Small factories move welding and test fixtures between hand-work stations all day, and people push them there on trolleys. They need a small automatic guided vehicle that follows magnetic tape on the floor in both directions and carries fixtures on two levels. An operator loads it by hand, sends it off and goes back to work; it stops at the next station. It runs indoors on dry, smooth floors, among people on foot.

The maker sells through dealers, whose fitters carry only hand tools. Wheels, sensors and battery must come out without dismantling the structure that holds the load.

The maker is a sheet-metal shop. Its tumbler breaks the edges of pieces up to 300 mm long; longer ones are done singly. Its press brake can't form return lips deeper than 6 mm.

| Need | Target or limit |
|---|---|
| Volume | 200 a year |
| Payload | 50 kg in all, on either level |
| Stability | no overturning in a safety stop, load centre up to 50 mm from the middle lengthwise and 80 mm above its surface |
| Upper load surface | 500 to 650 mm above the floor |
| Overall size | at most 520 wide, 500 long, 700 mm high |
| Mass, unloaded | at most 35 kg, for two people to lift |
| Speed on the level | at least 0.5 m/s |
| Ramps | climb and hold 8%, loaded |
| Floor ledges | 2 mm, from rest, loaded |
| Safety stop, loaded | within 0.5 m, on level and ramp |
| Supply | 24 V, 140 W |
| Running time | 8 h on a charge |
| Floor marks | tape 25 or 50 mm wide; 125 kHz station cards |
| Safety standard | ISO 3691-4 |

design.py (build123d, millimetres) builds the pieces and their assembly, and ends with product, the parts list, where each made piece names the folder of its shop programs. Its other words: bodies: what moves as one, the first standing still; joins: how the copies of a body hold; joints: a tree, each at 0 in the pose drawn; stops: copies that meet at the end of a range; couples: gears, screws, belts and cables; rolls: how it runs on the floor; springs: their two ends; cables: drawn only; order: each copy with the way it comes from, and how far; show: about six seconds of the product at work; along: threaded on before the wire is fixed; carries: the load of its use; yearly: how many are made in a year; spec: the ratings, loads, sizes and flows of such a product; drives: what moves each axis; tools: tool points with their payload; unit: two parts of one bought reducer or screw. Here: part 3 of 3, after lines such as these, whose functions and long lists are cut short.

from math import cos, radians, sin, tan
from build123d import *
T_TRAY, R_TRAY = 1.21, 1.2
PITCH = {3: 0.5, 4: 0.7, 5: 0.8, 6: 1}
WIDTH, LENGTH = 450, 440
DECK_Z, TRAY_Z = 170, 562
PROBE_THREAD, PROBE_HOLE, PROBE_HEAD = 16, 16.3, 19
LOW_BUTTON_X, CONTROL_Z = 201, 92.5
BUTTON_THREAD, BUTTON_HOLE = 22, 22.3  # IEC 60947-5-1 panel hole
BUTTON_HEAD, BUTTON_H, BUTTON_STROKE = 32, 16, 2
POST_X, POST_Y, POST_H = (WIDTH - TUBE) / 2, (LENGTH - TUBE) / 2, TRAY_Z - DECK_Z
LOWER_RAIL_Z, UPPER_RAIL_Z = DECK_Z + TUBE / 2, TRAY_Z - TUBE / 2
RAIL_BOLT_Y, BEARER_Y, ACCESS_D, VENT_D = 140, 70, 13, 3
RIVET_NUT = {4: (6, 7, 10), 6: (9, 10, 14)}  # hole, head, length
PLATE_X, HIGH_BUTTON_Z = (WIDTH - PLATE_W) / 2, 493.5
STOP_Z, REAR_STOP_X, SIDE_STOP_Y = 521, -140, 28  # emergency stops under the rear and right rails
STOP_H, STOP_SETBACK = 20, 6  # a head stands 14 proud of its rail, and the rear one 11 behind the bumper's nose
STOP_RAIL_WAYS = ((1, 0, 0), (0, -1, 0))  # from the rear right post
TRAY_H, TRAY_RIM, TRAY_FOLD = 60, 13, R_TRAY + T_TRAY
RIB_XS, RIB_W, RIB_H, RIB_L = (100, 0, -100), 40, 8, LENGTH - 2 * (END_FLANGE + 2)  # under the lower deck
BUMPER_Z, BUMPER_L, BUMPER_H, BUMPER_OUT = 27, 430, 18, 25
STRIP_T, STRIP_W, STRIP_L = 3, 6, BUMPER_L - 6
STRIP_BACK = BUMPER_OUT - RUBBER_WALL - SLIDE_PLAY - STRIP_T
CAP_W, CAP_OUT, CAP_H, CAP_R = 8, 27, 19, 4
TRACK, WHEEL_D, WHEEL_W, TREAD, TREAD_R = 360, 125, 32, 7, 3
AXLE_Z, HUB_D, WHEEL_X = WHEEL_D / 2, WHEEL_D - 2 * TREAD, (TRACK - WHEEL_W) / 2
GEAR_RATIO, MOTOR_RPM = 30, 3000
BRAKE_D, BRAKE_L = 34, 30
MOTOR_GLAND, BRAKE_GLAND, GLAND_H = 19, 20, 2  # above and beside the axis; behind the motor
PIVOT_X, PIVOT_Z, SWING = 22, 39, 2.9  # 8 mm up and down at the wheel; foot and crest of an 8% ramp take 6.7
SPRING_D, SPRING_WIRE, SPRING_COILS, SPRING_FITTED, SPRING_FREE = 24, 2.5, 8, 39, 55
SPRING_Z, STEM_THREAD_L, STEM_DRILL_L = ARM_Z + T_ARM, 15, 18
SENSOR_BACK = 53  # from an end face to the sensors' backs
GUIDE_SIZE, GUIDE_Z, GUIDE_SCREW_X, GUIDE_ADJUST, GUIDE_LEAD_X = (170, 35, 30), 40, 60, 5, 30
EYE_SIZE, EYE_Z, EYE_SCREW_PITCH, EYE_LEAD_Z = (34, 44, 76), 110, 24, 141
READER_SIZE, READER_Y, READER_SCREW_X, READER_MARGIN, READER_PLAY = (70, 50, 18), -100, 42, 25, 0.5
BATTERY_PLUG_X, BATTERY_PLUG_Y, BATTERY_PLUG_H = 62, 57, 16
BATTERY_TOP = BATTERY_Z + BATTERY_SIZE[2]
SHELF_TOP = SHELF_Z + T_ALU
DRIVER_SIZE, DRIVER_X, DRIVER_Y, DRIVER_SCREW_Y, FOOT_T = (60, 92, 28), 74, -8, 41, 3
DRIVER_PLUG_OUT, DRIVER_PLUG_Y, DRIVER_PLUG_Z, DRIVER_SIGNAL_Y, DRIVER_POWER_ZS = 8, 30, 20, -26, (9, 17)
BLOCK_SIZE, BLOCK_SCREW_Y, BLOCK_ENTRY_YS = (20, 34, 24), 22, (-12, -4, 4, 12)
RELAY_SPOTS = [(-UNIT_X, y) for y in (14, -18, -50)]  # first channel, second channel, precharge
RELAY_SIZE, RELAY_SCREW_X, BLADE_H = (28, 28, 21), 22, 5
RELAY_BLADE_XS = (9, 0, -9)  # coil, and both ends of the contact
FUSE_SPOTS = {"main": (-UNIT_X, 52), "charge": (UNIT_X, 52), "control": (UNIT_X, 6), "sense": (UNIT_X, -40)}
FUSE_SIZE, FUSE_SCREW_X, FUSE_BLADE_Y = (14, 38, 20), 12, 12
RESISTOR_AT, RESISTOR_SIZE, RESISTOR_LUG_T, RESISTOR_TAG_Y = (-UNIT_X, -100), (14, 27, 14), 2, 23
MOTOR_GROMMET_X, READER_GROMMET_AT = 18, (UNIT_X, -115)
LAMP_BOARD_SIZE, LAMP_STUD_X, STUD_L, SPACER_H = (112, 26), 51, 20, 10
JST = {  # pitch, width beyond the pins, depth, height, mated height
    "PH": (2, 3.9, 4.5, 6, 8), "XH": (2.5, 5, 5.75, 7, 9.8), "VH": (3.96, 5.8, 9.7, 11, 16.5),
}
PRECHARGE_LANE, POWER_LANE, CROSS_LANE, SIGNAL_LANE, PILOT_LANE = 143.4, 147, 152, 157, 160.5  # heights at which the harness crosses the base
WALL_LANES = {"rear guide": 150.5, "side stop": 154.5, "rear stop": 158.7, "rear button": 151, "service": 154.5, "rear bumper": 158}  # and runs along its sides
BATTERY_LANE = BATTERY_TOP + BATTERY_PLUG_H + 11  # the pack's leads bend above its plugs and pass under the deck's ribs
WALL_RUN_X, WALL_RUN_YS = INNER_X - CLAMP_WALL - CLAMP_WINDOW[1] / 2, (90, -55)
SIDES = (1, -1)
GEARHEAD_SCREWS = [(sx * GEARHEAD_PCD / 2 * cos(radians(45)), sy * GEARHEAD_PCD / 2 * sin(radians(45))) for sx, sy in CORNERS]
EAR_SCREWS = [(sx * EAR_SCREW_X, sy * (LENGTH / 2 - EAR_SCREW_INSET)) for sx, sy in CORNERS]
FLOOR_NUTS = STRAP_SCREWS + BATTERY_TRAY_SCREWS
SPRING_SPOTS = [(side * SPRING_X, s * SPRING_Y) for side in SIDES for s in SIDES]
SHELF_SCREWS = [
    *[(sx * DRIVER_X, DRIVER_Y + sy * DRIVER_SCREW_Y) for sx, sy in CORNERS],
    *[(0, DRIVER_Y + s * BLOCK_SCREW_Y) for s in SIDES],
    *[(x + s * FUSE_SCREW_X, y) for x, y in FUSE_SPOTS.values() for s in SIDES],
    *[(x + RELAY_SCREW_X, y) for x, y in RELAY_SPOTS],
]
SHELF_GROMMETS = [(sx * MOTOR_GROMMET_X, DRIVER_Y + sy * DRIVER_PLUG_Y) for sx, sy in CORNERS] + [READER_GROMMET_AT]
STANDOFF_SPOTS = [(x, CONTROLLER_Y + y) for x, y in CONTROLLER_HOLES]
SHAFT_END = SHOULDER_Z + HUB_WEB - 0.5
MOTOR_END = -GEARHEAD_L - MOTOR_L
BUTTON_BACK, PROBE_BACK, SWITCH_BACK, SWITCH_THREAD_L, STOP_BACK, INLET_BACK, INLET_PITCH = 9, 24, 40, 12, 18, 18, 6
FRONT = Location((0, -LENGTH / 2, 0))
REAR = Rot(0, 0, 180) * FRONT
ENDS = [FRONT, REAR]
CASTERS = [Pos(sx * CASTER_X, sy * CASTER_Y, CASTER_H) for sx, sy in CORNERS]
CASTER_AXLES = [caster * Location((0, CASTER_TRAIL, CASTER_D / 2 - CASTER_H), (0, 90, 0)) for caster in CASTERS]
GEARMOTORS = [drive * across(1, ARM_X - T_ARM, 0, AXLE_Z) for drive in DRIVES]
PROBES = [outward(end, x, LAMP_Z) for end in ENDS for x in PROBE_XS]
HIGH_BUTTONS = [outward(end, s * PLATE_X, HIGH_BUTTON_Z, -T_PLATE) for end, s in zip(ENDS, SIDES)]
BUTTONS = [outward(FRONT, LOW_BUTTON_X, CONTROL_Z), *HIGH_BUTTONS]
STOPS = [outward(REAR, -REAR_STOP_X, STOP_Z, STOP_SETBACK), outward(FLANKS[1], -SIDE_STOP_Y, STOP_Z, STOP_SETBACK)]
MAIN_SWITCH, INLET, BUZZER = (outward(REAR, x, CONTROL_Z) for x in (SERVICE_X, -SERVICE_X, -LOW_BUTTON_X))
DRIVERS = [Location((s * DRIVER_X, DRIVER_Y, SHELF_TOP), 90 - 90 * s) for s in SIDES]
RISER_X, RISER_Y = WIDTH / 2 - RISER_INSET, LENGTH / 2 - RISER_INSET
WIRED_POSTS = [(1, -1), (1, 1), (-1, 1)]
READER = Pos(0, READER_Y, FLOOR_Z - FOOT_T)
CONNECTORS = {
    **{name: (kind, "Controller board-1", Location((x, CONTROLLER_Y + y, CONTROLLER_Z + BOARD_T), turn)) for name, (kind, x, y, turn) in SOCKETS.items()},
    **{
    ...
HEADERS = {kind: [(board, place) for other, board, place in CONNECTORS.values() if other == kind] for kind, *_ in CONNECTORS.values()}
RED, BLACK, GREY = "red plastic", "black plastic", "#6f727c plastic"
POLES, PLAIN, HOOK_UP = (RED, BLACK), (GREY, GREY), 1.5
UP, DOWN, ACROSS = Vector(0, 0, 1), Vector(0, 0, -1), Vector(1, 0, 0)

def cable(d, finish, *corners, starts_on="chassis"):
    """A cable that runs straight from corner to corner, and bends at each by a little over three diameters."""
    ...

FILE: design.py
def twin(d, finishes, side, *corners):
    """Both leads of a two-pole part, side by side; at their start they lie apart along `side`."""
    points = [Vector(c) for c in corners]
    ways = [(b - a).normalized() for a, b in zip(points, points[1:])]
    side = Vector(side) * (d / 2 + 0.1)
    shifts = [side]
    for before, after in zip(ways, ways[1:]):
        shifts.append(side - before * side.dot(before + after) / before.dot(before + after))
        side = shifts[-1] - after * shifts[-1].dot(after)
    return [cable(d, finish, *[p + shift * s for p, shift in zip(points, [*shifts, side])]) for s, finish in zip(SIDES, finishes)]


def at(place, x=0, y=0, z=0):
    return (place * Pos(x, y, z)).position


def plug_end(name, beyond=0, along=0):
    (family, _), _, place = CONNECTORS[name]
    return at(place, along, 0, JST[family][-1] + beyond)


def lifted(point, z):
    return Vector(point.X, point.Y, z)


def down_to(name, lane, along=0):
    """The last two corners of a cable that drops from a lane into a plug on the controller."""
    end = plug_end(name, along=along)
    return lifted(end, lane), end


def arch(d, finish, start, end, *between, lane=POWER_LANE):
    """A wire that rises from one terminal to a lane and comes down on another."""
    return cable(d, finish, start, lifted(start, lane), *[(x, y, lane) for x, y in between], lifted(end, lane), end)


def along_wall(side, name, lane, along=0):
    """The last corners of a cable from the rear: through the clamps on a side wall, and on to its plug."""
    return *[(side * WALL_RUN_X, y, lane) for y in WALL_RUN_YS], *down_to(name, lane, along)


def power_cables():
    from_relay, to_relay, from_switch, ground = (Vector(0, DRIVER_Y + y, SHELF_TOP + BLOCK_SIZE[2] + 2) for y in BLOCK_ENTRY_YS)
    (coil_1, in_1, out_1), (coil_2, out_2, in_2), (coil_3, out_3, in_3) = (
        [Vector(x + blade, y, SHELF_TOP + RELAY_SIZE[2] + BLADE_H) for blade in RELAY_BLADE_XS] for x, y in RELAY_SPOTS
    )
    main_fuse, charge_fuse, control_fuse, sense_fuse = ([Vector(x, y + s * FUSE_BLADE_Y, SHELF_TOP + FUSE_SIZE[2] + BLADE_H) for s in (-1, 1)] for x, y in FUSE_SPOTS.values())
    charge_port, load_port = ([Vector(side * (BATTERY_PLUG_X + s * 4), BATTERY_PLUG_Y, BATTERY_TOP + BATTERY_PLUG_H) for s in SIDES] for side in SIDES)
    resistor = [Vector(RESISTOR_AT[0], RESISTOR_AT[1] + s * RESISTOR_TAG_Y, SHELF_TOP + RESISTOR_SIZE[2] / 2 + 1) for s in (-1, 1)]
    switch_in, switch_out = (at(MAIN_SWITCH, x, 0, -SWITCH_BACK) for x in (5, -5))
    inlet_plus, inlet_minus = (at(INLET, s * INLET_PITCH / 2, -INLET_PITCH / 2, -INLET_BACK) for s in (-1, 1))
    supply_minus, coil_lane, beside = Vector(0, DRIVER_Y - BLOCK_SIZE[1] / 2, SHELF_TOP + 18), coil_1.Z + 5.5, ACROSS * 2
    behind = Vector(0, 2, 0)
    pitch = JST["VH"][0]
    return [
        arch(3, RED, load_port[0], main_fuse[0], (-100, 40), lane=BATTERY_LANE),
        arch(3, BLACK, load_port[1], ground, (-20, 45), (0, 35), lane=BATTERY_LANE),
        cable(3, RED, main_fuse[1], lifted(main_fuse[1], POWER_LANE), (switch_in.X, 85, POWER_LANE), (switch_in.X, 115, CONTROL_Z), switch_in),
        cable(3, RED, switch_out, (switch_out.X, 130, CONTROL_Z), (switch_out.X, 100, CROSS_LANE), (-30, from_switch.Y, CROSS_LANE), lifted(from_switch, CROSS_LANE), from_switch),
        arch(3, RED, to_relay - beside, in_1),
        arch(3, RED, out_1, in_2 + behind),
        arch(3, RED, out_2 + behind, from_relay - beside),
        *[
            cable(3, finish, (s * BLOCK_SIZE[0] / 2, DRIVER_Y, SHELF_TOP + z), at(place, -DRIVER_SIZE[0] / 2 - DRIVER_PLUG_OUT, 0, z))
            for s, place in zip(SIDES, DRIVERS) for finish, z in zip((BLACK, RED), DRIVER_POWER_ZS)
        ],
        arch(2.2, RED, in_2 - behind, in_3, lane=PRECHARGE_LANE),
        arch(2.2, RED, out_3, resistor[1], lane=PRECHARGE_LANE),
        arch(2.2, RED, resistor[0], out_2 - behind, *[((in_3.X + out_3.X) / 2, y) for y in (-105, -38)], lane=PRECHARGE_LANE),
        arch(3, RED, to_relay + beside, control_fuse[1]),
        arch(3, RED, from_relay + beside, sense_fuse[1]),
        arch(2, RED, control_fuse[0], plug_end("supply", along=pitch), (105, -43), (60, -43), lane=CROSS_LANE),
        arch(2, RED, sense_fuse[0], plug_end("supply", along=-pitch), (50, -49), lane=POWER_LANE - 2),
        cable(2, BLACK, supply_minus, supply_minus + (0, -12, 0), (0, supply_minus.Y - 12, SIGNAL_LANE), *down_to("supply", SIGNAL_LANE)),
        *[
            lead for coil, along in ((coil_1, 7.5), (coil_2, 0), (coil_3, -7.5))
            for lead in twin(HOOK_UP, POLES, ACROSS, coil, lifted(coil, coil_lane), *down_to("relays", coil_lane, along))
        ],
        cable(2.4, RED, inlet_plus, (inlet_plus.X, 115, inlet_plus.Z), (inlet_plus.X, 85, POWER_LANE), lifted(charge_fuse[1], POWER_LANE), charge_fuse[1]),
        arch(2.4, RED, charge_fuse[0], charge_port[0], (100, 40), lane=BATTERY_LANE),
        cable(2.4, BLACK, inlet_minus, (inlet_minus.X, 125, inlet_minus.Z), (inlet_minus.X, 95, BATTERY_LANE), lifted(charge_port[1], BATTERY_LANE), charge_port[1]),
    ]


def motor_cables():
    cables = []
    for s, side, motor, driver in zip(SIDES, ("left", "right"), GEARMOTORS, DRIVERS):
        for end, d in ((-1, 4.5), (1, 3.5)):
            gland = at(motor, -MOTOR_GLAND, end * MOTOR_GLAND, MOTOR_END - GLAND_H)
            socket = at(driver, -DRIVER_SIZE[0] / 2 - DRIVER_PLUG_OUT, end * DRIVER_PLUG_Y, DRIVER_PLUG_Z)
            riser = Vector(s * (MOTOR_GROMMET_X + 3), socket.Y, socket.Z)
            cables.append(cable(d, BLACK, gland, (riser.X, gland.Y, gland.Z), lifted(riser, 100), riser, socket, starts_on=f"{side} arm"))
        gland, riser = at(motor, -BRAKE_D / 2 - GLAND_H, 0, MOTOR_END - BRAKE_GLAND), Vector(s * (MOTOR_GROMMET_X - 5), DRIVER_Y - DRIVER_PLUG_Y - 2, POWER_LANE)
        cables.append(cable(3, BLACK, gland, lifted(gland, 95), lifted(riser, 95), riser, *down_to(f"{side} brake", POWER_LANE), starts_on=f"{side} arm"))
        cables.append(arch(3.5, GREY, plug_end(f"{side} driver"), at(driver, 0, DRIVER_SIGNAL_Y, DRIVER_SIZE[2] + 5), lane=SIGNAL_LANE))
    return cables


def sensor_cables():
    def bumper_lead(end, lane):
        """From the strip's end it turns back in the cap, and runs behind the rubber's web to the carrier's hole."""
        strip, turn = STRIP_BACK + STRIP_T / 2, BUMPER_L / 2 + 5
        way = [(STRIP_L / 2, -strip), (turn, -strip), (turn, 10 - strip), (0, 10 - strip), (0, 4.5), (-GUIDE_LEAD_X, 4.5)]
        return *[at(end, x, y, BUMPER_Z) for x, y in way], at(end, *way[-1], lane)

    front_guide, rear_guide = (at(end, GUIDE_LEAD_X, SENSOR_BACK - GUIDE_SIZE[1] / 2, GUIDE_Z + GUIDE_SIZE[2] / 2 + 6) for end in ENDS)
    front_eye, rear_eye = (at(end, 0, SENSOR_BACK, EYE_LEAD_Z) for end in ENDS)
    reader, riser = at(READER, 25, 15, READER_SIZE[2]), Vector(*READER_GROMMET_AT, POWER_LANE - 5)
    guide_lane, bumper_lane = WALL_LANES["rear guide"], WALL_LANES["rear bumper"]
    return [
        arch(3.5, GREY, front_guide, plug_end("front guide")),
        cable(3.5, GREY, rear_guide, lifted(rear_guide, guide_lane), (-60, 146, guide_lane), (-140, 146, guide_lane), *along_wall(-1, "rear guide", guide_lane)),
        *twin(HOOK_UP, POLES, UP, *bumper_lead(FRONT, POWER_LANE), *down_to("front bumper", POWER_LANE)),
        *twin(HOOK_UP, POLES, UP, *bumper_lead(REAR, bumper_lane), (140, 146, bumper_lane), *along_wall(1, "rear bumper", bumper_lane)),
        cable(3, GREY, front_eye, *down_to("front eye", EYE_LEAD_Z)),
        cable(3, GREY, rear_eye, rear_eye + (0, -11, 0), (60, 143, EYE_LEAD_Z), (140, 143, EYE_LEAD_Z), *along_wall(1, "rear eye", EYE_LEAD_Z)),
        cable(3.5, GREY, reader, lifted(reader, 90), (riser.X, reader.Y, 90), lifted(riser, 90), riser, *down_to("reader", riser.Z)),
    ]


def lamp_cables():
    cables = []
    probes = [PROBES[first + k] for first in (2, 0, 6, 4) for k in (0, 1)]
    for n, name in enumerate(("front left", "front right", "rear right", "rear left"), 1):
        for k, probe_place in zip((1, 2), probes[2 * n - 2:]):
            socket = f"lamp {n} probe {k}"
            cables.append(cable(3, BLACK, at(probe_place, z=-PROBE_BACK), at(probe_place, z=-PROBE_BACK - 12), plug_end(socket, 12), plug_end(socket)))
        start, bend = plug_end(f"lamp {n} bus"), plug_end(f"lamp {n} bus", 25)
        onward = down_to(f"{name} lamp", start.Z) if name.startswith("front") else along_wall(1 if "left" in name else -1, f"{name} lamp", start.Z)
        cables.append(cable(4, GREY, start, bend, *onward))
    return cables


def button_cables():
    reset = at(BUTTONS[0], z=-BUTTON_BACK)
    cables = twin(HOOK_UP, PLAIN, ACROSS, reset, (reset.X, -145, CONTROL_Z), (reset.X, -145, POWER_LANE), (150, plug_end("reset button").Y, POWER_LANE), *down_to("reset button", POWER_LANE))
    buzzer, pilot, lane = at(BUZZER, z=-SWITCH_BACK), at(INLET, 0, INLET_PITCH / 2, -INLET_BACK), WALL_LANES["service"]
    cables += twin(HOOK_UP, POLES, ACROSS, buzzer, (buzzer.X, 140, CONTROL_Z), (buzzer.X, 140, lane), (buzzer.X, 108, lane), *along_wall(1, "service", lane, 6))
    cables += twin(HOOK_UP, PLAIN, ACROSS, pilot, (pilot.X, 135, pilot.Z), (pilot.X, 105, PILOT_LANE), (pilot.X, -60, PILOT_LANE), *down_to("service", PILOT_LANE, -6))
    for s, name, button in zip(SIDES, ("front button", "rear button"), HIGH_BUTTONS):
        start, lane = at(button, s * (BUTTON_THREAD / 2 - 1), 0, -BUTTON_BACK - 0.5), WALL_LANES.get(name, SIGNAL_LANE)
        riser = Vector(RISER_X, -s * RISER_Y, lane)
        onward = [(190, 150, lane), (190, 110, lane), *along_wall(1, name, lane)] if name in WALL_LANES else down_to(name, lane)
        cables += twin(HOOK_UP, PLAIN, UP, start, lifted(riser, HIGH_BUTTON_Z), riser, *onward)
    return cables


def stop_cables():
    """Each lead turns inside its stop's cover, enters the rail, and runs in it and down the rear right post. The side one passes outside the tray's screw."""
    loop, rail, aside = -STOP_BACK - 13, UPPER_RAIL_Z + 1, -POST_X - 7
    in_rails = [
        [(REAR_STOP_X, POST_Y), (POST_X - 2 * RISER_X, POST_Y)],
        [(aside, SIDE_STOP_Y), (aside, RAIL_BOLT_Y + 12), (-POST_X, RAIL_BOLT_Y + 42), (-POST_X, 2 * RISER_Y - POST_Y)],
    ]
    cables = []
    for name, stop, in_rail in zip(("rear stop", "side stop"), STOPS, in_rails):
        lane = WALL_LANES[name]
        in_cover = at(stop, 0, 4, -STOP_BACK), at(stop, 0, 4, loop), at(stop, 0, rail - STOP_Z, loop)
        in_base = [(x, y, lane) for x, y in (in_rail[-1], (-190, 150), (-190, 110))]
        cables.append(cable(4, GREY, *in_cover, *[(x, y, rail) for x, y in in_rail], *in_base, *along_wall(-1, name, lane)))
    return cables


# ---------------------------------------------------------------- product

PAINT = "#6f727c paint"
GEARMOTOR = "brushless motor 24 V 60 W 3000 rpm with Hall sensors, spring-applied brake 0.08 N m and planetary gearbox 30:1, 60 mm frame"
CASTER = "swivel castor 50 mm with ball race, plate 50 x 50, 40 kg"
BUTTON = "push button switch 22 mm, low profile, momentary, 24 V 1 A, green mushroom head"
JST_AMPS, JST_USES = {"PH": 2, "XH": 3, "VH": 10}, {"PH": "stop ", "XH": "", "VH": "power "}
SIDE_NAMES = ("left", "right")
CORNER_NAMES = ("front left", "front right", "rear left", "rear right")
SEAT_NAMES = ("Mirrored seat-1", "Caster seat-1", "Caster seat-2", "Mirrored seat-2")
LEFT_POSTS, RIGHT_POSTS = ("Button post-1", "Window post-1"), ("Post-1", "Stop post-1")
UPPER_END_RAILS, UPPER_SIDE_RAILS = ("Button rail-1", "Rear stop rail-1"), ("Upper side rail-1", "Side stop rail-1")
BUTTON_NAMES = ("reset", "front start", "rear start")


def made(folder, material, finish, **more):
    return {"folder": folder, "material": material, "finish": finish, **more}


def bought(name, finish, material, grams, *threads):
    return {"bought": name, "finish": finish, "material": material, "grams": grams, **({"threads": list(threads)} if threads else {})}


def thread(male, d, pitch, start, end):
    return {"male": male, "d": d, "pitch": pitch, "from": list(start), "to": list(end)}


def inner(d, pitch, length):
    return thread(False, d, pitch, (0, 0, 0), (0, 0, length))


def outer(d, pitch, length):
    return thread(True, d, pitch, (0, 0, 0), (0, 0, length))


def copies(name, count, batch=1):
    """The names of the first `count` copies, or of a later batch of as many."""
    return [f"{name}-{(batch - 1) * count + k}" for k in range(1, count + 1)]


def joined(names, to, how):
    return [[name, to, how] for name in names]


def put(names, way=(0, 0, 1), travel=200):
    return {"put": names, "from": list(way), "travel": travel}


def lowered(names, *move):
    """From above, through the base's open top, and then by a last short move into place."""
    return {"put": names, "path": [list(move), [0, 0, 220]]}


def aside(name, first, *steps):
    return {"group": name, "steps": [{"put": first}, *steps]}


def gearmotor_parts(n):
    return [f"Gearhead-{n}", f"Motor case-{n}", f"Motor brake-{n}", f"Motor stator-{n}", *copies("Output bearing", 2, n), *copies("Motor bearing", 2, n)]


def connector(half, family, ways):
    """The piece that is the header or the plug of a connector."""
    return f"{JST_USES[family]}{half} {ways}-way".capitalize()


def connectors_on(board, half):
    return [f"{connector(half, *kind)}-{k}" for kind, sockets in HEADERS.items() for k, (on, _) in enumerate(sockets, 1) if on == board]


def base_steps():
    steps = [{"put": ["Floor plate-1"]}, put(copies("Floor nut", len(FLOOR_NUTS)), DOWN, 20), put(copies("Ear nut", len(EAR_SCREWS)), travel=20)]
    for n, seat in enumerate(SEAT_NAMES, 1):
        steps += [aside(f"seat {n}", [seat], put(copies("Seat nut", 4, n), travel=20)), put([f"@seat {n}"], travel=80)]
    for n, s in enumerate(SIDES, 1):
        steps.append(put([f"Side panel-{n}"], (s, 0, 0), 60))
    for n, (s, panel) in enumerate(zip(SIDES, ("Front panel-1", "Rear panel-1")), 1):
        deck_nuts = [put(copies("Deck nut", 2), DOWN, 180)] if n == 1 else []
        steps += [aside(f"end {n}", [panel], put(copies("Weld stud", 4, n) + copies("Carrier nut", 4, n), (0, s, 0), 60), *deck_nuts), put([f"@end {n}"], (0, -s, 0), 60)]
    for n in range(1, 5):
        steps += [put([f"Caster plate-{n}", f"Caster fork-{n}", f"Caster wheel-{n}"], DOWN, 80), put(copies("Caster screw", 4, n), DOWN, 90)]
    clamps = [lowered([f"Cable clamp-{n}", f"Cable clamp-{n + 2}"], -s * 40, 0, 0) for n, s in enumerate(SIDES, 1)]
    return [*steps, *clamps, put(copies("Riser grommet", len(WIRED_POSTS)), travel=20), put(["Battery tray-1"]), put(copies("Battery tray screw", 4))]


def end_steps(n, s):
    """Everything on one end panel; +y times s leads into the base."""
    out, lamps = (0, -s, 0), (2 * n - 1, 2 * n)
    controls = [["Button body-1", "Button bezel-1", "Button head-1"]] if n == 1 else [["Main switch-1", "Charging socket-1", "Buzzer-1"]]
    nuts = ["Button nut-1"] if n == 1 else [*copies("Switch nut", 2), "Socket nut-1"]
    return [
        *[put(names, out, 60) for names in (*controls, copies("Ultrasonic probe", 4, n))],
        *[{"put": [name], "path": [[0, s * 60, 0], [(-20 if name in ("Button nut-1", "Switch nut-2", "Probe nut-4", "Probe nut-5") else 20), 0, 0], [0, 0, 220]]} for name in nuts + copies("Probe nut", 4, n)],
        lowered([f"Window-{n}", *copies("Diffuser", 2, n)], 0, s * 60, 0),
        lowered(copies("Spacer", 4, n), 0, s * 60, 0),
        *[aside(f"lamp {k}", [f"Lamp board-{k}"], put(connectors_on(f"Lamp board-{k}", "header"), (0, s, 0), 20)) for k in lamps],
        *[lowered([f"@lamp {k}"], 0, s * 60, 0) for k in lamps],
        lowered(copies("Lamp nut", 4, n), 0, s * 60, 0),
        lowered([name for k in lamps for name in connectors_on(f"Lamp board-{k}", "plug")], 0, s * 40, 0),
        put([f"Bumper carrier-{n}"], out, 40),
        put([*copies("Carrier screw", 4, n), f"Lead bush-{n}"], out, 40),
        aside(f"edge {n}", [f"Bumper rubber-{n}"], put([f"Contact strip-{n}"], (1, 0, 0), WIDTH)),
        put([f"@edge {n}"], (1, 0, 0), WIDTH),
        put([f"Bumper cap-{2 * n - 1}"], (s, 0, 0), 30),
        put([f"Bumper cap-{2 * n}"], (-s, 0, 0), 30),
        aside(
            f"sensors {n}", [f"Sensor bracket-{n}"], put([f"Guide sensor-{n}", f"Obstacle sensor-{n}"], out, 60),
            put(copies("Guide washer", 2, n), (0, s, 0), 20), put(copies("Guide screw", 2, n) + copies("Sensor screw", 2, n), (0, s, 0), 20),
        ),
        put([f"@sensors {n}"], DOWN, 150),
        put(copies("Ear screw", 2, n), DOWN, 40),
    ]


def drive_steps(n, s):
    out, back = (s, 0, 0), (-s, 0, 0)
    return [
        put(copies("Spring post", 2, n)),
        put(copies("Post screw", 2, n), DOWN, 40),
        aside(f"bracket {n}", [f"Pivot bracket-{n}"], put(copies("Bracket nut", 2, n), travel=40), put(copies("Dowel", 2, n), DOWN, 20)),
        aside(f"wheel {n}", [f"Wheel hub-{n}"], {"put": [f"Tyre-{n}"], "in_place": "poured"}),  # injected round the hub
        aside(
            f"drive {n}", [f"Swing arm-{n}"],
            put([*gearmotor_parts(n), f"Motor rotor-{n}", f"Output shaft-{n}"], back, 190),
            put(copies("Gearhead screw", 4, n), out, 50),
            put([f"Pivot bush-{2 * n - 1}"], (0, -1, 0), 40),
            put([f"Pivot bush-{2 * n}"], (0, 1, 0), 40),
            put([f"@bracket {n}"], DOWN, 50),
            put([f"Pivot pin-{n}"], (0, -1, 0), 120),
            put(copies("E-clip", 2, n), UP, 90),
            put([f"Key-{n}"], DOWN, 60),
            put([f"@wheel {n}"], out, 40),
            put([f"Hub washer-{n}"], out, 30),
            put([f"Hub screw-{n}"], out, 40),
        ),
        put([f"@drive {n}"]),
        put(copies("Bracket screw", 2, n), DOWN, 40),
        *[put(copies(name, 2, n)) for name in ("Spring", "Spring shim", "Spring cap", "Stop bolt")],
    ]


def electrics_steps():
    return [
        put(["Reader frame-1"]),
        put(copies("Frame screw", 2), DOWN, 40),
        put(["RFID reader-1"], DOWN, 40),
        put(copies("Reader screw", 2), DOWN, 40),
        put(copies("Pillar", 4)),
        put(copies("Pillar screw", 4), DOWN, 40),
        aside("controller", ["Controller board-1"], put(connectors_on("Controller board-1", "header"), travel=20)),
        aside(
            "electronics", ["Electronics plate-1"],
            put(copies("Unit nut", len(SHELF_SCREWS)) + copies("Resistor nut", 2) + copies("Standoff", len(STANDOFF_SPOTS)), DOWN, 20),
            put(copies("Plate grommet", len(SHELF_GROMMETS)), travel=20),
            put([*copies("Motor driver", 2), *copies("Stop relay", len(RELAY_SPOTS)), *[f"{name.title()} fuse-1" for name in FUSE_SPOTS], "Terminal block-1", "Precharge resistor-1"], travel=50),
            put(copies("Unit screw", len(SHELF_SCREWS)) + copies("Resistor screw", 2), travel=50),
            put(["@controller"], travel=50),
            put(copies("Board screw", len(STANDOFF_SPOTS)), travel=50),
        ),
        put(["@electronics"]),
        put(copies("Plate screw", 4)),
        put(["Battery-1"]),
        aside("strap", ["Battery strap-1"], put(copies("Battery pad", 2), DOWN, 120)),
        put(["@strap"]),
        put(copies("Strap screw", 2)),
        put(connectors_on("Controller board-1", "plug")),
    ]


def rack_steps():
    plates = []
    for n, s in enumerate(SIDES, 1):
        out = (0, -s, 0)
        plates += [
            put(copies("Rivet nut", 2, n), out, 20),
            put([f"Button plate-{n}"], out, 20),
            put(copies("Button plate screw", 2, n), out, 20),
            put([f"Button {part}-{n + 1}" for part in ("body", "bezel", "head")], out, 30),
            {"put": [f"Button nut-{n + 1}"], "path": [[0, s * 60, 0], [60, 0, 0]]},
        ]
    stops = []
    for n, stop in enumerate(STOPS, 1):
        out = stop.z_axis.direction
        stops += [
            {"put": [f"Post grommet-{n + 2}"], "path": [list(Vector(STOP_RAIL_WAYS[n - 1]) * -8), [0, 0, 40]]},
            {"put": [f"Post grommet-{n + 4}"], "path": [list(out * -20), [0, 0, 40]]},
            put([f"Emergency stop-{n}"], out, 70),
            {"put": [f"Stop nut-{n}"], "path": [list(out * -50), [0, 0, -380]]},
            aside(f"cover {n}", [f"Stop cover-{n}"], put(copies("Cover nut", 2, n), -out, 50)),
            {"put": [f"@cover {n}"], "path": [list(out * -50), [0, 0, -400]]},
            put(copies("Cover screw", 2, n), out, 40),
        ]
    return [
        aside("tray", ["Tray-1"], put(copies("Tray nut", 4), travel=70), *[put([f"Tray side-{n}"], (s, 0, 0), 30) for n, s in enumerate(SIDES, 1)]),
        aside(
            "rack", ["Post-1"],
            put(["Lower end rail-1", "Button rail-1"], (1, 0, 0), 30),
            put(["Button post-1"], (1, 0, 0), 30),
            put([*copies("Lower side rail", 2), *UPPER_SIDE_RAILS], (0, 1, 0), 30),
            put(copies("Cross rail", 2), travel=30),
            put(["Stop post-1", "Window post-1"], (0, 1, 0), 30),
            put(["Lower end rail-2", "Rear stop rail-1"], (0, 1, 0), 30),
            *[put([f"Stop plate-{n}"], stop.z_axis.direction, 30) for n, stop in enumerate(STOPS, 1)],
            {"put": copies("Post grommet", 2), "path": [[-20, 0, 0], [0, -LENGTH - 20, 0]]},
            put(copies("Rack nut", 4), DOWN, 30),
            *plates,
            *stops,
            put(["@tray"], travel=30),
            *[{"put": copies(name, 4), "path": [[0, 0, -40], [WIDTH + 20, 0, 0]]} for name in ("Tray washer", "Tray screw")],
        ),
        put(["@rack"], travel=30),
        *[put(copies(name, 4), DOWN, 200) for name in ("Rack washer", "Rack bolt")],
        aside("deck", ["Lower deck-1"], put(copies("Deck rib", len(RIB_XS)), DOWN, 20)),
        {"put": ["@deck"], "path": [[0, 0, 35], [0, -LENGTH, 0]]},
        {"put": copies("Deck screw", 2), "path": [[0, 0, 50], [0, -100, 0]]},
    ]


product = {
    "name": "Magnetic-tape fixture carrier AGV",
    "yearly": 200,
    "pieces": {
        "Floor plate": made("floor_plate", "mild steel S235", PAINT),
        "Side panel": made("side_panel", "steel DC01", PAINT),
        "Front panel": made("front_panel", "steel DC01", PAINT),
        "Rear panel": made("rear_panel", "steel DC01", PAINT),
        "Caster seat": made("caster_seat", "mild steel S235", PAINT),
        "Mirrored seat": made("mirrored_seat", "mild steel S235", PAINT),
        "Post": made("post", "mild steel S235", PAINT),
        "Button post": made("button_post", "mild steel S235", PAINT),
        "Window post": made("window_post", "mild steel S235", PAINT),
        "Stop post": made("stop_post", "mild steel S235", PAINT),
        "Cross rail": made("cross_rail", "mild steel S235", PAINT),
        "Button rail": made("button_rail", "mild steel S235", PAINT),
        "Rear stop rail": made("rear_stop_rail", "mild steel S235", PAINT),
        "Lower end rail": made("lower_end_rail", "mild steel S235", PAINT),
        "Lower side rail": made("lower_side_rail", "mild steel S235", PAINT),
        "Upper side rail": made("upper_side_rail", "mild steel S235", PAINT),
        "Side stop rail": made("side_stop_rail", "mild steel S235", PAINT),
        "Button plate": made("button_plate", "mild steel S235", PAINT),
        "Stop plate": made("stop_plate", "mild steel S235", PAINT),
        "Stop cover": made("stop_cover", "steel DC01", PAINT),
        "Tray": made("tray", "steel DC01", PAINT),
        "Tray side": made("tray_side", "steel DC01", PAINT),
        "Lower deck": made("lower_deck", "steel DC01", PAINT),
        "Deck rib": made("deck_rib", "steel DC01", PAINT),
        "Window": made("window", "acrylic", "#373737 plastic"),
        "Diffuser": made("diffuser", "acrylic", "#d4d6d8 plastic"),
        "Bumper carrier": made("bumper_carrier", "aluminium 6063-T6", "#4a4c54 paint"),
        "Bumper rubber": made("bumper_rubber", "rubber EPDM", "#d98710 rubber"),
        "Bumper cap": made("bumper_cap", "rubber EPDM", "#66666e rubber"),
        "Swing arm": made("swing_arm", "mild steel S235", "zinc steel"),
        "Pivot bracket": made("pivot_bracket", "mild steel S235", "zinc steel"),
        "Pivot pin": made("pivot_pin", "steel C45", "blackened steel"),
        "Spring post": made("spring_post", "free-cutting steel 11SMnPb30", "zinc steel"),
        "Spring cap": made("spring_cap", "free-cutting steel 11SMnPb30", "zinc steel"),
        "Spring": made("spring", "spring steel", "blackened steel"),
        "Wheel hub": made("wheel_hub", "aluminium 6061-T6", "aluminium"),
        "Tyre": made("tyre", "TPU", "#2b2b2e plastic"),
        "Sensor bracket": made("sensor_bracket", "aluminium 5052-H32", "aluminium"),
        "Reader frame": made("reader_frame", "acetal (POM)", "black plastic"),
        "Battery tray": made("battery_tray", "steel DC01", "zinc steel"),
        "Battery strap": made("battery_strap", "steel DC01", "zinc steel"),
        "Battery pad": made("battery_pad", "foam", "black foam"),
        "Electronics plate": made("electronics_plate", "aluminium 5052-H32", "aluminium"),
        "Pillar": made("pillar", "aluminium 6061-T6", "aluminium"),
        "Controller board": made("controller_board", "FR4", "green plastic"),
        "Lamp board": made("lamp_board", "FR4", "white plastic"),

        "Gearhead": bought(GEARMOTOR, "aluminium", "aluminium", 330, *[thread(False, 5, PITCH[5], (x, y, 0), (x, y, -10)) for x, y in GEARHEAD_SCREWS]),
        "Output shaft": bought(GEARMOTOR, "steel", "steel", 260, thread(False, 5, PITCH[5], (0, 0, SHAFT_END), (0, 0, SHAFT_END - 13))),
        "Output bearing": bought(GEARMOTOR, "steel", "steel", 30),
        "Motor case": bought(GEARMOTOR, "black paint", "aluminium", 250),
        "Motor brake": bought(GEARMOTOR, "blackened steel", "steel", 155),
        "Motor stator": bought(GEARMOTOR, "copper", "steel", 340),
        "Motor rotor": bought(GEARMOTOR, "steel", "steel", 170),
        "Motor bearing": bought(GEARMOTOR, "steel", "steel", 12),
        "Caster plate": bought(CASTER, "zinc steel", "steel", 70),
        "Caster fork": bought(CASTER, "zinc steel", "steel", 65),
        "Caster wheel": bought(CASTER, "#2b2b2e plastic", "TPU", 50),
        "Battery": bought("lithium battery pack 24 V 20 Ah, 7S4P of 21700 cells, with protection board and thermistor", "#2a5db0 plastic", "ABS", 2700),
        "Motor driver": bought("brushless motor driver 24 V 10 A with Hall inputs and braking, supply current limited to 2.4 A", "black paint", "aluminium", 160),
        "Terminal block": bought("distribution terminal block, 3 poles, 24 V 32 A", "#9a9da3 plastic", "PA6", 35),
        "Stop relay": bought("relay 24 V coil, 30 A make contact, with mounting tab", "black plastic", "PA6", 35),
        "Main fuse": bought("fuse holder with blade fuse 32 V 15 A", "black plastic", "PA6", 20),
        "Charge fuse": bought("fuse holder with blade fuse 32 V 5 A", "black plastic", "PA6", 20),
        "Control fuse": bought("fuse holder with blade fuse 32 V 3 A", "black plastic", "PA6", 20),
        "Sense fuse": bought("fuse holder with blade fuse 32 V 1 A", "black plastic", "PA6", 20),
        "Precharge resistor": bought("wirewound resistor 33 ohm 25 W, aluminium housed", "#c9a23c paint", "aluminium", 14),
        "Guide sensor": bought(
            "magnetic guide sensor 24 V 1 W, 16 points, RS-485", "#62646e paint", "aluminium", 170,
            *[thread(False, 4, PITCH[4], (s * GUIDE_SCREW_X, 0, 0), (s * GUIDE_SCREW_X, -10, 0)) for s in SIDES],
        ),
        "Obstacle sensor": bought(
            "infrared obstacle sensor 24 V 1 W, slow zone 1.5 m, stop zone 0.7 m, outputs on while clear", "black plastic", "ABS", 80,
            *[thread(False, 4, PITCH[4], (0, 0, s * EYE_SCREW_PITCH / 2), (0, -10, s * EYE_SCREW_PITCH / 2)) for s in SIDES],
        ),
        "RFID reader": bought("RFID reader 125 kHz, 24 V 1 W, RS-485", "black plastic", "ABS", 70),
        "Ultrasonic probe": bought("ultrasonic sensor M16, 24 V 0.3 W, RS-485", "#24262d plastic", "PBT-GF30", 10, outer(PROBE_THREAD, 1, -PROBE_BACK)),
        "Probe nut": bought("sensor nut M16 x 1", "black plastic", "PA6", 1, inner(PROBE_THREAD, 1, 4)),
        "Button body": bought(BUTTON, "#d4d6d8 plastic", "PA6", 6, thread(True, BUTTON_THREAD, 1, (0, 0, 3), (0, 0, -BUTTON_BACK))),
        "Button bezel": bought(BUTTON, "#17603c plastic", "PA6", 3, inner(BUTTON_THREAD, 1, 2 * BUTTON_STROKE)),
        "Button head": bought(BUTTON, "#22c273 plastic", "PC", 5),
        "Button nut": bought("ring nut M22 x 1", "#d4d6d8 plastic", "PA6", 1, inner(BUTTON_THREAD, 1, 2.5)),
        "Emergency stop": bought("emergency stop switch 22 mm, short body, latching, 24 V 3 A, two normally closed contacts", "red plastic", "PA6", 25, outer(BUTTON_THREAD, 1, -SWITCH_THREAD_L)),
        "Main switch": bought("rotary main switch 22 mm, low knob, 24 V 20 A", "black plastic", "PA6", 35, outer(BUTTON_THREAD, 1, -SWITCH_THREAD_L)),
        "Buzzer": bought("panel buzzer 22 mm, 24 V 20 mA", "black plastic", "PA6", 20, outer(BUTTON_THREAD, 1, -SWITCH_THREAD_L)),
        **{name: bought("panel nut M22 x 1", "black plastic", "PA6", 2, inner(BUTTON_THREAD, 1, 4)) for name in ("Switch nut", "Stop nut")},
        "Charging socket": bought("charging socket GX16, 4 poles, 5 A, female with shrouded contacts", "chrome", "zinc", 12, outer(PROBE_THREAD, 1, -INLET_BACK)),
        "Socket nut": bought("panel nut M16 x 1", "chrome", "brass", 3, inner(PROBE_THREAD, 1, 4)),
        "Contact strip": bought("safety edge switch strip 6 x 3, normally open with 8k2 end resistor, 24 V 10 mA", "black plastic", "PVC", 15),
        **{
            connector(half, family, ways): bought(f"connector {half} JST {family}, {ways} ways, {JST_AMPS[family]} A", finish, "PA6", 0.1 * ways)
            for family, ways in HEADERS for half, finish in (("header", "#ece8dc plastic"), ("plug", "white plastic"))
        },

        "Pivot bush": bought("flanged polymer plain bearing 10 x 12 x 5", "#55585c plastic", "PA6", 0.5),
        "Key": bought("parallel key DIN 6885 A 4 x 4 x 14", "steel", "steel", 1.6),
        "Spring shim": bought("shim washer DIN 988 18 x 25 x 2", "steel", "steel", 3.7),
        "Hub washer": bought("washer ISO 7094 M5", "zinc steel", "steel", 3.6),
        "Weld stud": bought("weld stud ISO 13918 PT M3 x 20", "steel", "mild steel S235", 1.1, thread(True, 3, PITCH[3], (0, 0, 1), (0, 0, STUD_L))),
        "Rivet nut": bought("rivet nut M4, knurled, small countersunk head", "zinc steel", "steel", 1.2, inner(4, PITCH[4], -RIVET_NUT[4][2])),
        "Rack nut": bought("rivet nut M6, knurled, small countersunk head", "zinc steel", "steel", 3.5, inner(6, PITCH[6], -RIVET_NUT[6][2])),

        "Spacer": bought("nylon spacer 3.2 x 7 x 10", "white plastic", "PA6", 0.35),
        "Cable clamp": bought("self-adhesive flat cable clamp, for 23 x 5", "#9a9da3 plastic", "PA6", 1.6),
        "Plate grommet": bought("rubber grommet, 20 mm hole", "black rubber", "rubber", 0.6),
        "Lead bush": bought("split rubber cable bush, 9.5 mm hole, 5 mm bore", "black rubber", "rubber", 0.2),
        "Post grommet": bought("rubber grommet, 12 mm hole, 1 mm groove", "#6f727c rubber", "rubber", 0.2),
        "Riser grommet": bought("rubber grommet, 12 mm hole, 1.5 mm groove", "black rubber", "rubber", 0.2),
        "Button plate screw": {"bought": "ISO7380 M4x10", "finish": PAINT},
        **{
            name: {"bought": size}
            for size, names in {
                "ISO7380 M3x6": ["Board screw", "Resistor screw", "Cover screw"],
                "ISO7380 M4x6": ["Deck screw"],
                "ISO7380 M4x8": ["Ear screw", "Battery tray screw", "Unit screw"],
                "ISO7380 M4x10": ["Guide screw", "Sensor screw", "Reader screw", "Frame screw", "Pillar screw", "Plate screw", "Strap screw"],
                "ISO7380 M5x6": ["Tray screw"],
                "ISO7380 M5x8": ["Caster screw", "Bracket screw"],
                "ISO7380 M6x12": ["Post screw"],
                "ISO4762 M5x12": ["Gearhead screw", "Hub screw"],
                "ISO4762 M6x16": ["Rack bolt", "Stop bolt"],
                "ISO10642 M3x6": ["Carrier screw"],
                "ISO10511 M3": ["Lamp nut"],
                "ISO7089 M4": ["Guide washer"],
                "ISO7089 M5": ["Tray washer"],
                "ISO7089 M6": ["Rack washer"],
                "ISO2338 4x6": ["Dowel"],
                "DIN6799 8": ["E-clip"],
                "CLINCH M3": ["Carrier nut", "Resistor nut", "Cover nut"],
                "CLINCH M4": ["Floor nut", "Ear nut", "Deck nut", "Unit nut"],
                "CLINCH M5": ["Seat nut", "Bracket nut", "Tray nut"],
                "STANDOFF M3x10": ["Standoff"],
            }.items() for name in names
        },
    },
    "bodies": {
        "chassis": ["Floor plate-1"],
        **{
            f"{side} arm": [f"Swing arm-{n}", *copies("Pivot bush", 2, n), *gearmotor_parts(n), *copies("Gearhead screw", 4, n)]
            for n, side in enumerate(SIDE_NAMES, 1)
        },
        **{f"{side} wheel": [f"{name}-{n}" for name in ("Output shaft", "Key", "Wheel hub", "Tyre", "Hub washer", "Hub screw")] for n, side in enumerate(SIDE_NAMES, 1)},
        **{f"{side} rotor": [f"Motor rotor-{n}"] for n, side in enumerate(SIDE_NAMES, 1)},
        **{f"{corner} fork": [f"Caster fork-{n}"] for n, corner in enumerate(CORNER_NAMES, 1)},
        **{f"{corner} caster wheel": [f"Caster wheel-{n}"] for n, corner in enumerate(CORNER_NAMES, 1)},
        **{f"{name} button": [f"Button head-{n}"] for n, name in enumerate(BUTTON_NAMES, 1)},
    },
    "joins": [
        # Base, rack, tray and deck are TIG welded; the lamps' studs are stud welded.
        *joined([*copies("Side panel", 2), *SEAT_NAMES], "Floor plate-1", "weld"),
        *[join for n in (1, 2) for join in joined(["Front panel-1", "Rear panel-1", *SEAT_NAMES[n - 1::2]], f"Side panel-{n}", "weld")],
        *[join for n, panel in ((1, "Front panel-1"), (2, "Rear panel-1")) for join in (
            *joined([*SEAT_NAMES[2 * n - 2:2 * n], *copies("Weld stud", 4, n)], panel, "weld"),
            *joined(copies("Carrier nut", 4, n), panel, "press"),
            [f"Window-{n}", panel, "glue"],
        )],
        *[join for n in (1, 2) for join in (
            *joined([f"Lower end rail-{n}", UPPER_END_RAILS[n - 1], "Lower side rail-1", UPPER_SIDE_RAILS[0]], LEFT_POSTS[n - 1], "weld"),
            *joined([f"Lower end rail-{n}", UPPER_END_RAILS[n - 1], "Lower side rail-2", UPPER_SIDE_RAILS[1]], RIGHT_POSTS[n - 1], "weld"),
            *joined(copies("Cross rail", 2), UPPER_SIDE_RAILS[n - 1], "weld"),
            *joined(copies("Cover nut", 2, n), f"Stop cover-{n}", "press"),
            *joined([f"Cable clamp-{n}", f"Cable clamp-{n + 2}"], f"Side panel-{n}", "glue"),
            *joined(copies("Bracket nut", 2, n) + copies("Dowel", 2, n), f"Pivot bracket-{n}", "press"),
            *joined(copies("Pivot bush", 2, n), f"Swing arm-{n}", "press"),
            [f"Tyre-{n}", f"Wheel hub-{n}", "overmould"],
            [f"Contact strip-{n}", f"Bumper rubber-{n}", "glue"],
            [f"Lead bush-{n}", f"Bumper carrier-{n}", "press"],
            *joined(copies("Bumper cap", 2, n), f"Bumper rubber-{n}", "glue"),
            *joined([f"Rack nut-{n}", f"Rack nut-{n + 2}"], f"Lower side rail-{n}", "crimp"),
        )],
        *[join for n, seat in enumerate(SEAT_NAMES, 1) for join in joined(copies("Seat nut", 4, n), seat, "press")],
        *joined(["Rivet nut-1"], "Button post-1", "crimp"), *joined(["Rivet nut-2"], "Button rail-1", "crimp"),
        *joined(["Rivet nut-3"], "Rear stop rail-1", "crimp"), *joined(["Rivet nut-4"], "Window post-1", "crimp"),
        ["Stop plate-1", "Rear stop rail-1", "weld"], ["Stop plate-2", "Side stop rail-1", "weld"],
        *joined(copies("Floor nut", len(FLOOR_NUTS)) + copies("Ear nut", len(EAR_SCREWS)), "Floor plate-1", "press"),
        *joined(copies("Deck nut", 2), "Front panel-1", "press"),
        *joined(copies("Deck rib", len(RIB_XS)), "Lower deck-1", "weld"),
        *joined(copies("Tray side", 2), "Tray-1", "weld"),
        *joined(copies("Tray nut", 4), "Tray-1", "press"),
        *joined(copies("Unit nut", len(SHELF_SCREWS)) + copies("Resistor nut", 2) + copies("Standoff", len(STANDOFF_SPOTS)), "Electronics plate-1", "press"),
        *joined(copies("Battery pad", 2), "Battery strap-1", "glue"),
        *[
            join for kind, sockets in HEADERS.items() for k, (board, _) in enumerate(sockets, 1) for join in (
                [f"{connector('header', *kind)}-{k}", board, "solder"],
                [f"{connector('plug', *kind)}-{k}", f"{connector('header', *kind)}-{k}", "press"],
            )
        ],
    ],
    "joints": [
        *[joint for s, side in zip(SIDES, SIDE_NAMES) for joint in (
            {"name": f"{side} swing", "type": "hinge", "on": "chassis", "moves": f"{side} arm", "at": [s * PIVOT_X, 0, PIVOT_Z], "axis": [0, -s, 0], "range": [-SWING, SWING]},
            {"name": f"{side} wheel", "type": "hinge", "on": f"{side} arm", "moves": f"{side} wheel", "at": [s * TRACK / 2, 0, AXLE_Z], "axis": [1, 0, 0]},
            {"name": f"{side} rotor", "type": "hinge", "on": f"{side} arm", "moves": f"{side} rotor", "at": [s * DRIVER_X, 0, AXLE_Z], "axis": [1, 0, 0]},
        )],
        *[joint for corner, caster, axle in zip(CORNER_NAMES, CASTERS, CASTER_AXLES) for joint in (
            {"name": f"{corner} swivel", "type": "hinge", "on": "chassis", "moves": f"{corner} fork", "at": list(caster.position), "axis": [0, 0, 1]},
            {"name": f"{corner} caster wheel", "type": "hinge", "on": f"{corner} fork", "moves": f"{corner} caster wheel", "at": list(axle.position), "axis": [1, 0, 0]},
        )],
        *[
            {"name": f"{name} button", "type": "slide", "on": "chassis", "moves": f"{name} button", "at": list(place.position), "axis": list(-place.z_axis.direction), "range": [0, BUTTON_STROKE]}
            for name, place in zip(BUTTON_NAMES, BUTTONS)
        ],
    ],
    "stops": [
        *[
            {"joint": f"{side} swing", "at": angle, "between": [f"Swing arm-{n}", f"{stop}-{2 * n}"]}
            for n, side in enumerate(SIDE_NAMES, 1) for angle, stop in ((-SWING, "Spring post"), (SWING, "Spring cap"))
        ],
        *[
            {"joint": f"{name} button", "at": stroke, "between": [f"Button head-{n}", f"{stop}-{n}"]}
            for n, name in enumerate(BUTTON_NAMES, 1) for stroke, stop in ((0, "Button bezel"), (BUTTON_STROKE, "Button body"))
        ],
    ],
    "couples": [
        {"follows": f"{side} rotor", "drive": f"{side} wheel", "ratio": GEAR_RATIO, "between": [f"Motor rotor-{n}", f"Output shaft-{n}"], "unit": True}
        for n, side in enumerate(SIDE_NAMES, 1)
    ],
    "springs": [
        {"copy": f"Spring-{n}", "from": [f"{SIDE_NAMES[x < 0]} arm", [x, y, SPRING_Z]], "to": ["chassis", [x, y, SPRING_Z + SPRING_FITTED]]}
        for n, (x, y) in enumerate(SPRING_SPOTS, 1)
    ],
    # 0.19 N m through 30:1 at 80%, and twice that at the drivers' limit of motor current
    "drives": [
        {"joint": f"{side} wheel", "by": [f"Motor stator-{n}", f"Motor rotor-{n}"], "rated": 4.5, "peak": 9, "speed": MOTOR_RPM / GEAR_RATIO * 6, "brake": True}
        for n, side in enumerate(SIDE_NAMES, 1)
    ],
    "rolls": {
        "along": [0, -1, 0],
        "wheels": [
            *[[f"{side} wheel", f"Tyre-{n}"] for n, side in enumerate(SIDE_NAMES, 1)],
            *[[f"{corner} caster wheel", f"Caster wheel-{n}"] for n, corner in enumerate(CORNER_NAMES, 1)],
        ],
    },
    "tools": [{"on": "Tray-1", "at": [0, 0, TRAY_Z + T_TRAY], "payload_kg": 50}],
    "carries": [{"on": [deck], "newtons": 490} for deck in ("Tray-1", "Lower deck-1")],  # 50 kg in all, on either deck
    "cables": [*power_cables(), *motor_cables(), *sensor_cables(), *lamp_cables(), *button_cables(), *stop_cables()],
    "order": [
        *base_steps(),
        *[step for n, s in enumerate(SIDES, 1) for step in end_steps(n, s)],
        *[step for n, s in enumerate(SIDES, 1) for step in drive_steps(n, s)],
        *electrics_steps(),
        *rack_steps(),
    ],
    "show": [
        {"move": {"front start button": BUTTON_STROKE}, "seconds": 0.2},
        {"move": {"front start button": 0}, "light": True, "seconds": 0.2},
        {"move": {"roll": 250}, "seconds": 0.9, "steady": True},
        {"move": {"roll": 325, "left swing": SWING, "right swing": SWING}, "seconds": 0.3, "steady": True},
        {"move": {"roll": 400, "left swing": 0, "right swing": 0}, "seconds": 0.3, "steady": True},
        {"move": {"roll": 650}, "seconds": 0.9, "steady": True},
        {"move": {"rear start button": BUTTON_STROKE}, "seconds": 0.2},
        {"move": {"rear start button": 0}, "seconds": 0.2},
        {"move": {"roll": 570, **{f"{corner} swivel": 180 for corner in CORNER_NAMES}}, "seconds": 0.8},
        {"move": {"roll": 0}, "seconds": 2},
    ],
    "spec": {
        "size": [WIDTH + STOP_H - STOP_SETBACK, LENGTH + 2 * CAP_OUT, TRAY_Z + TRAY_H],
        "grams": 25000,
        "volts": 24,
        "watts": 140,
        "run_hours": 8,
    },
}
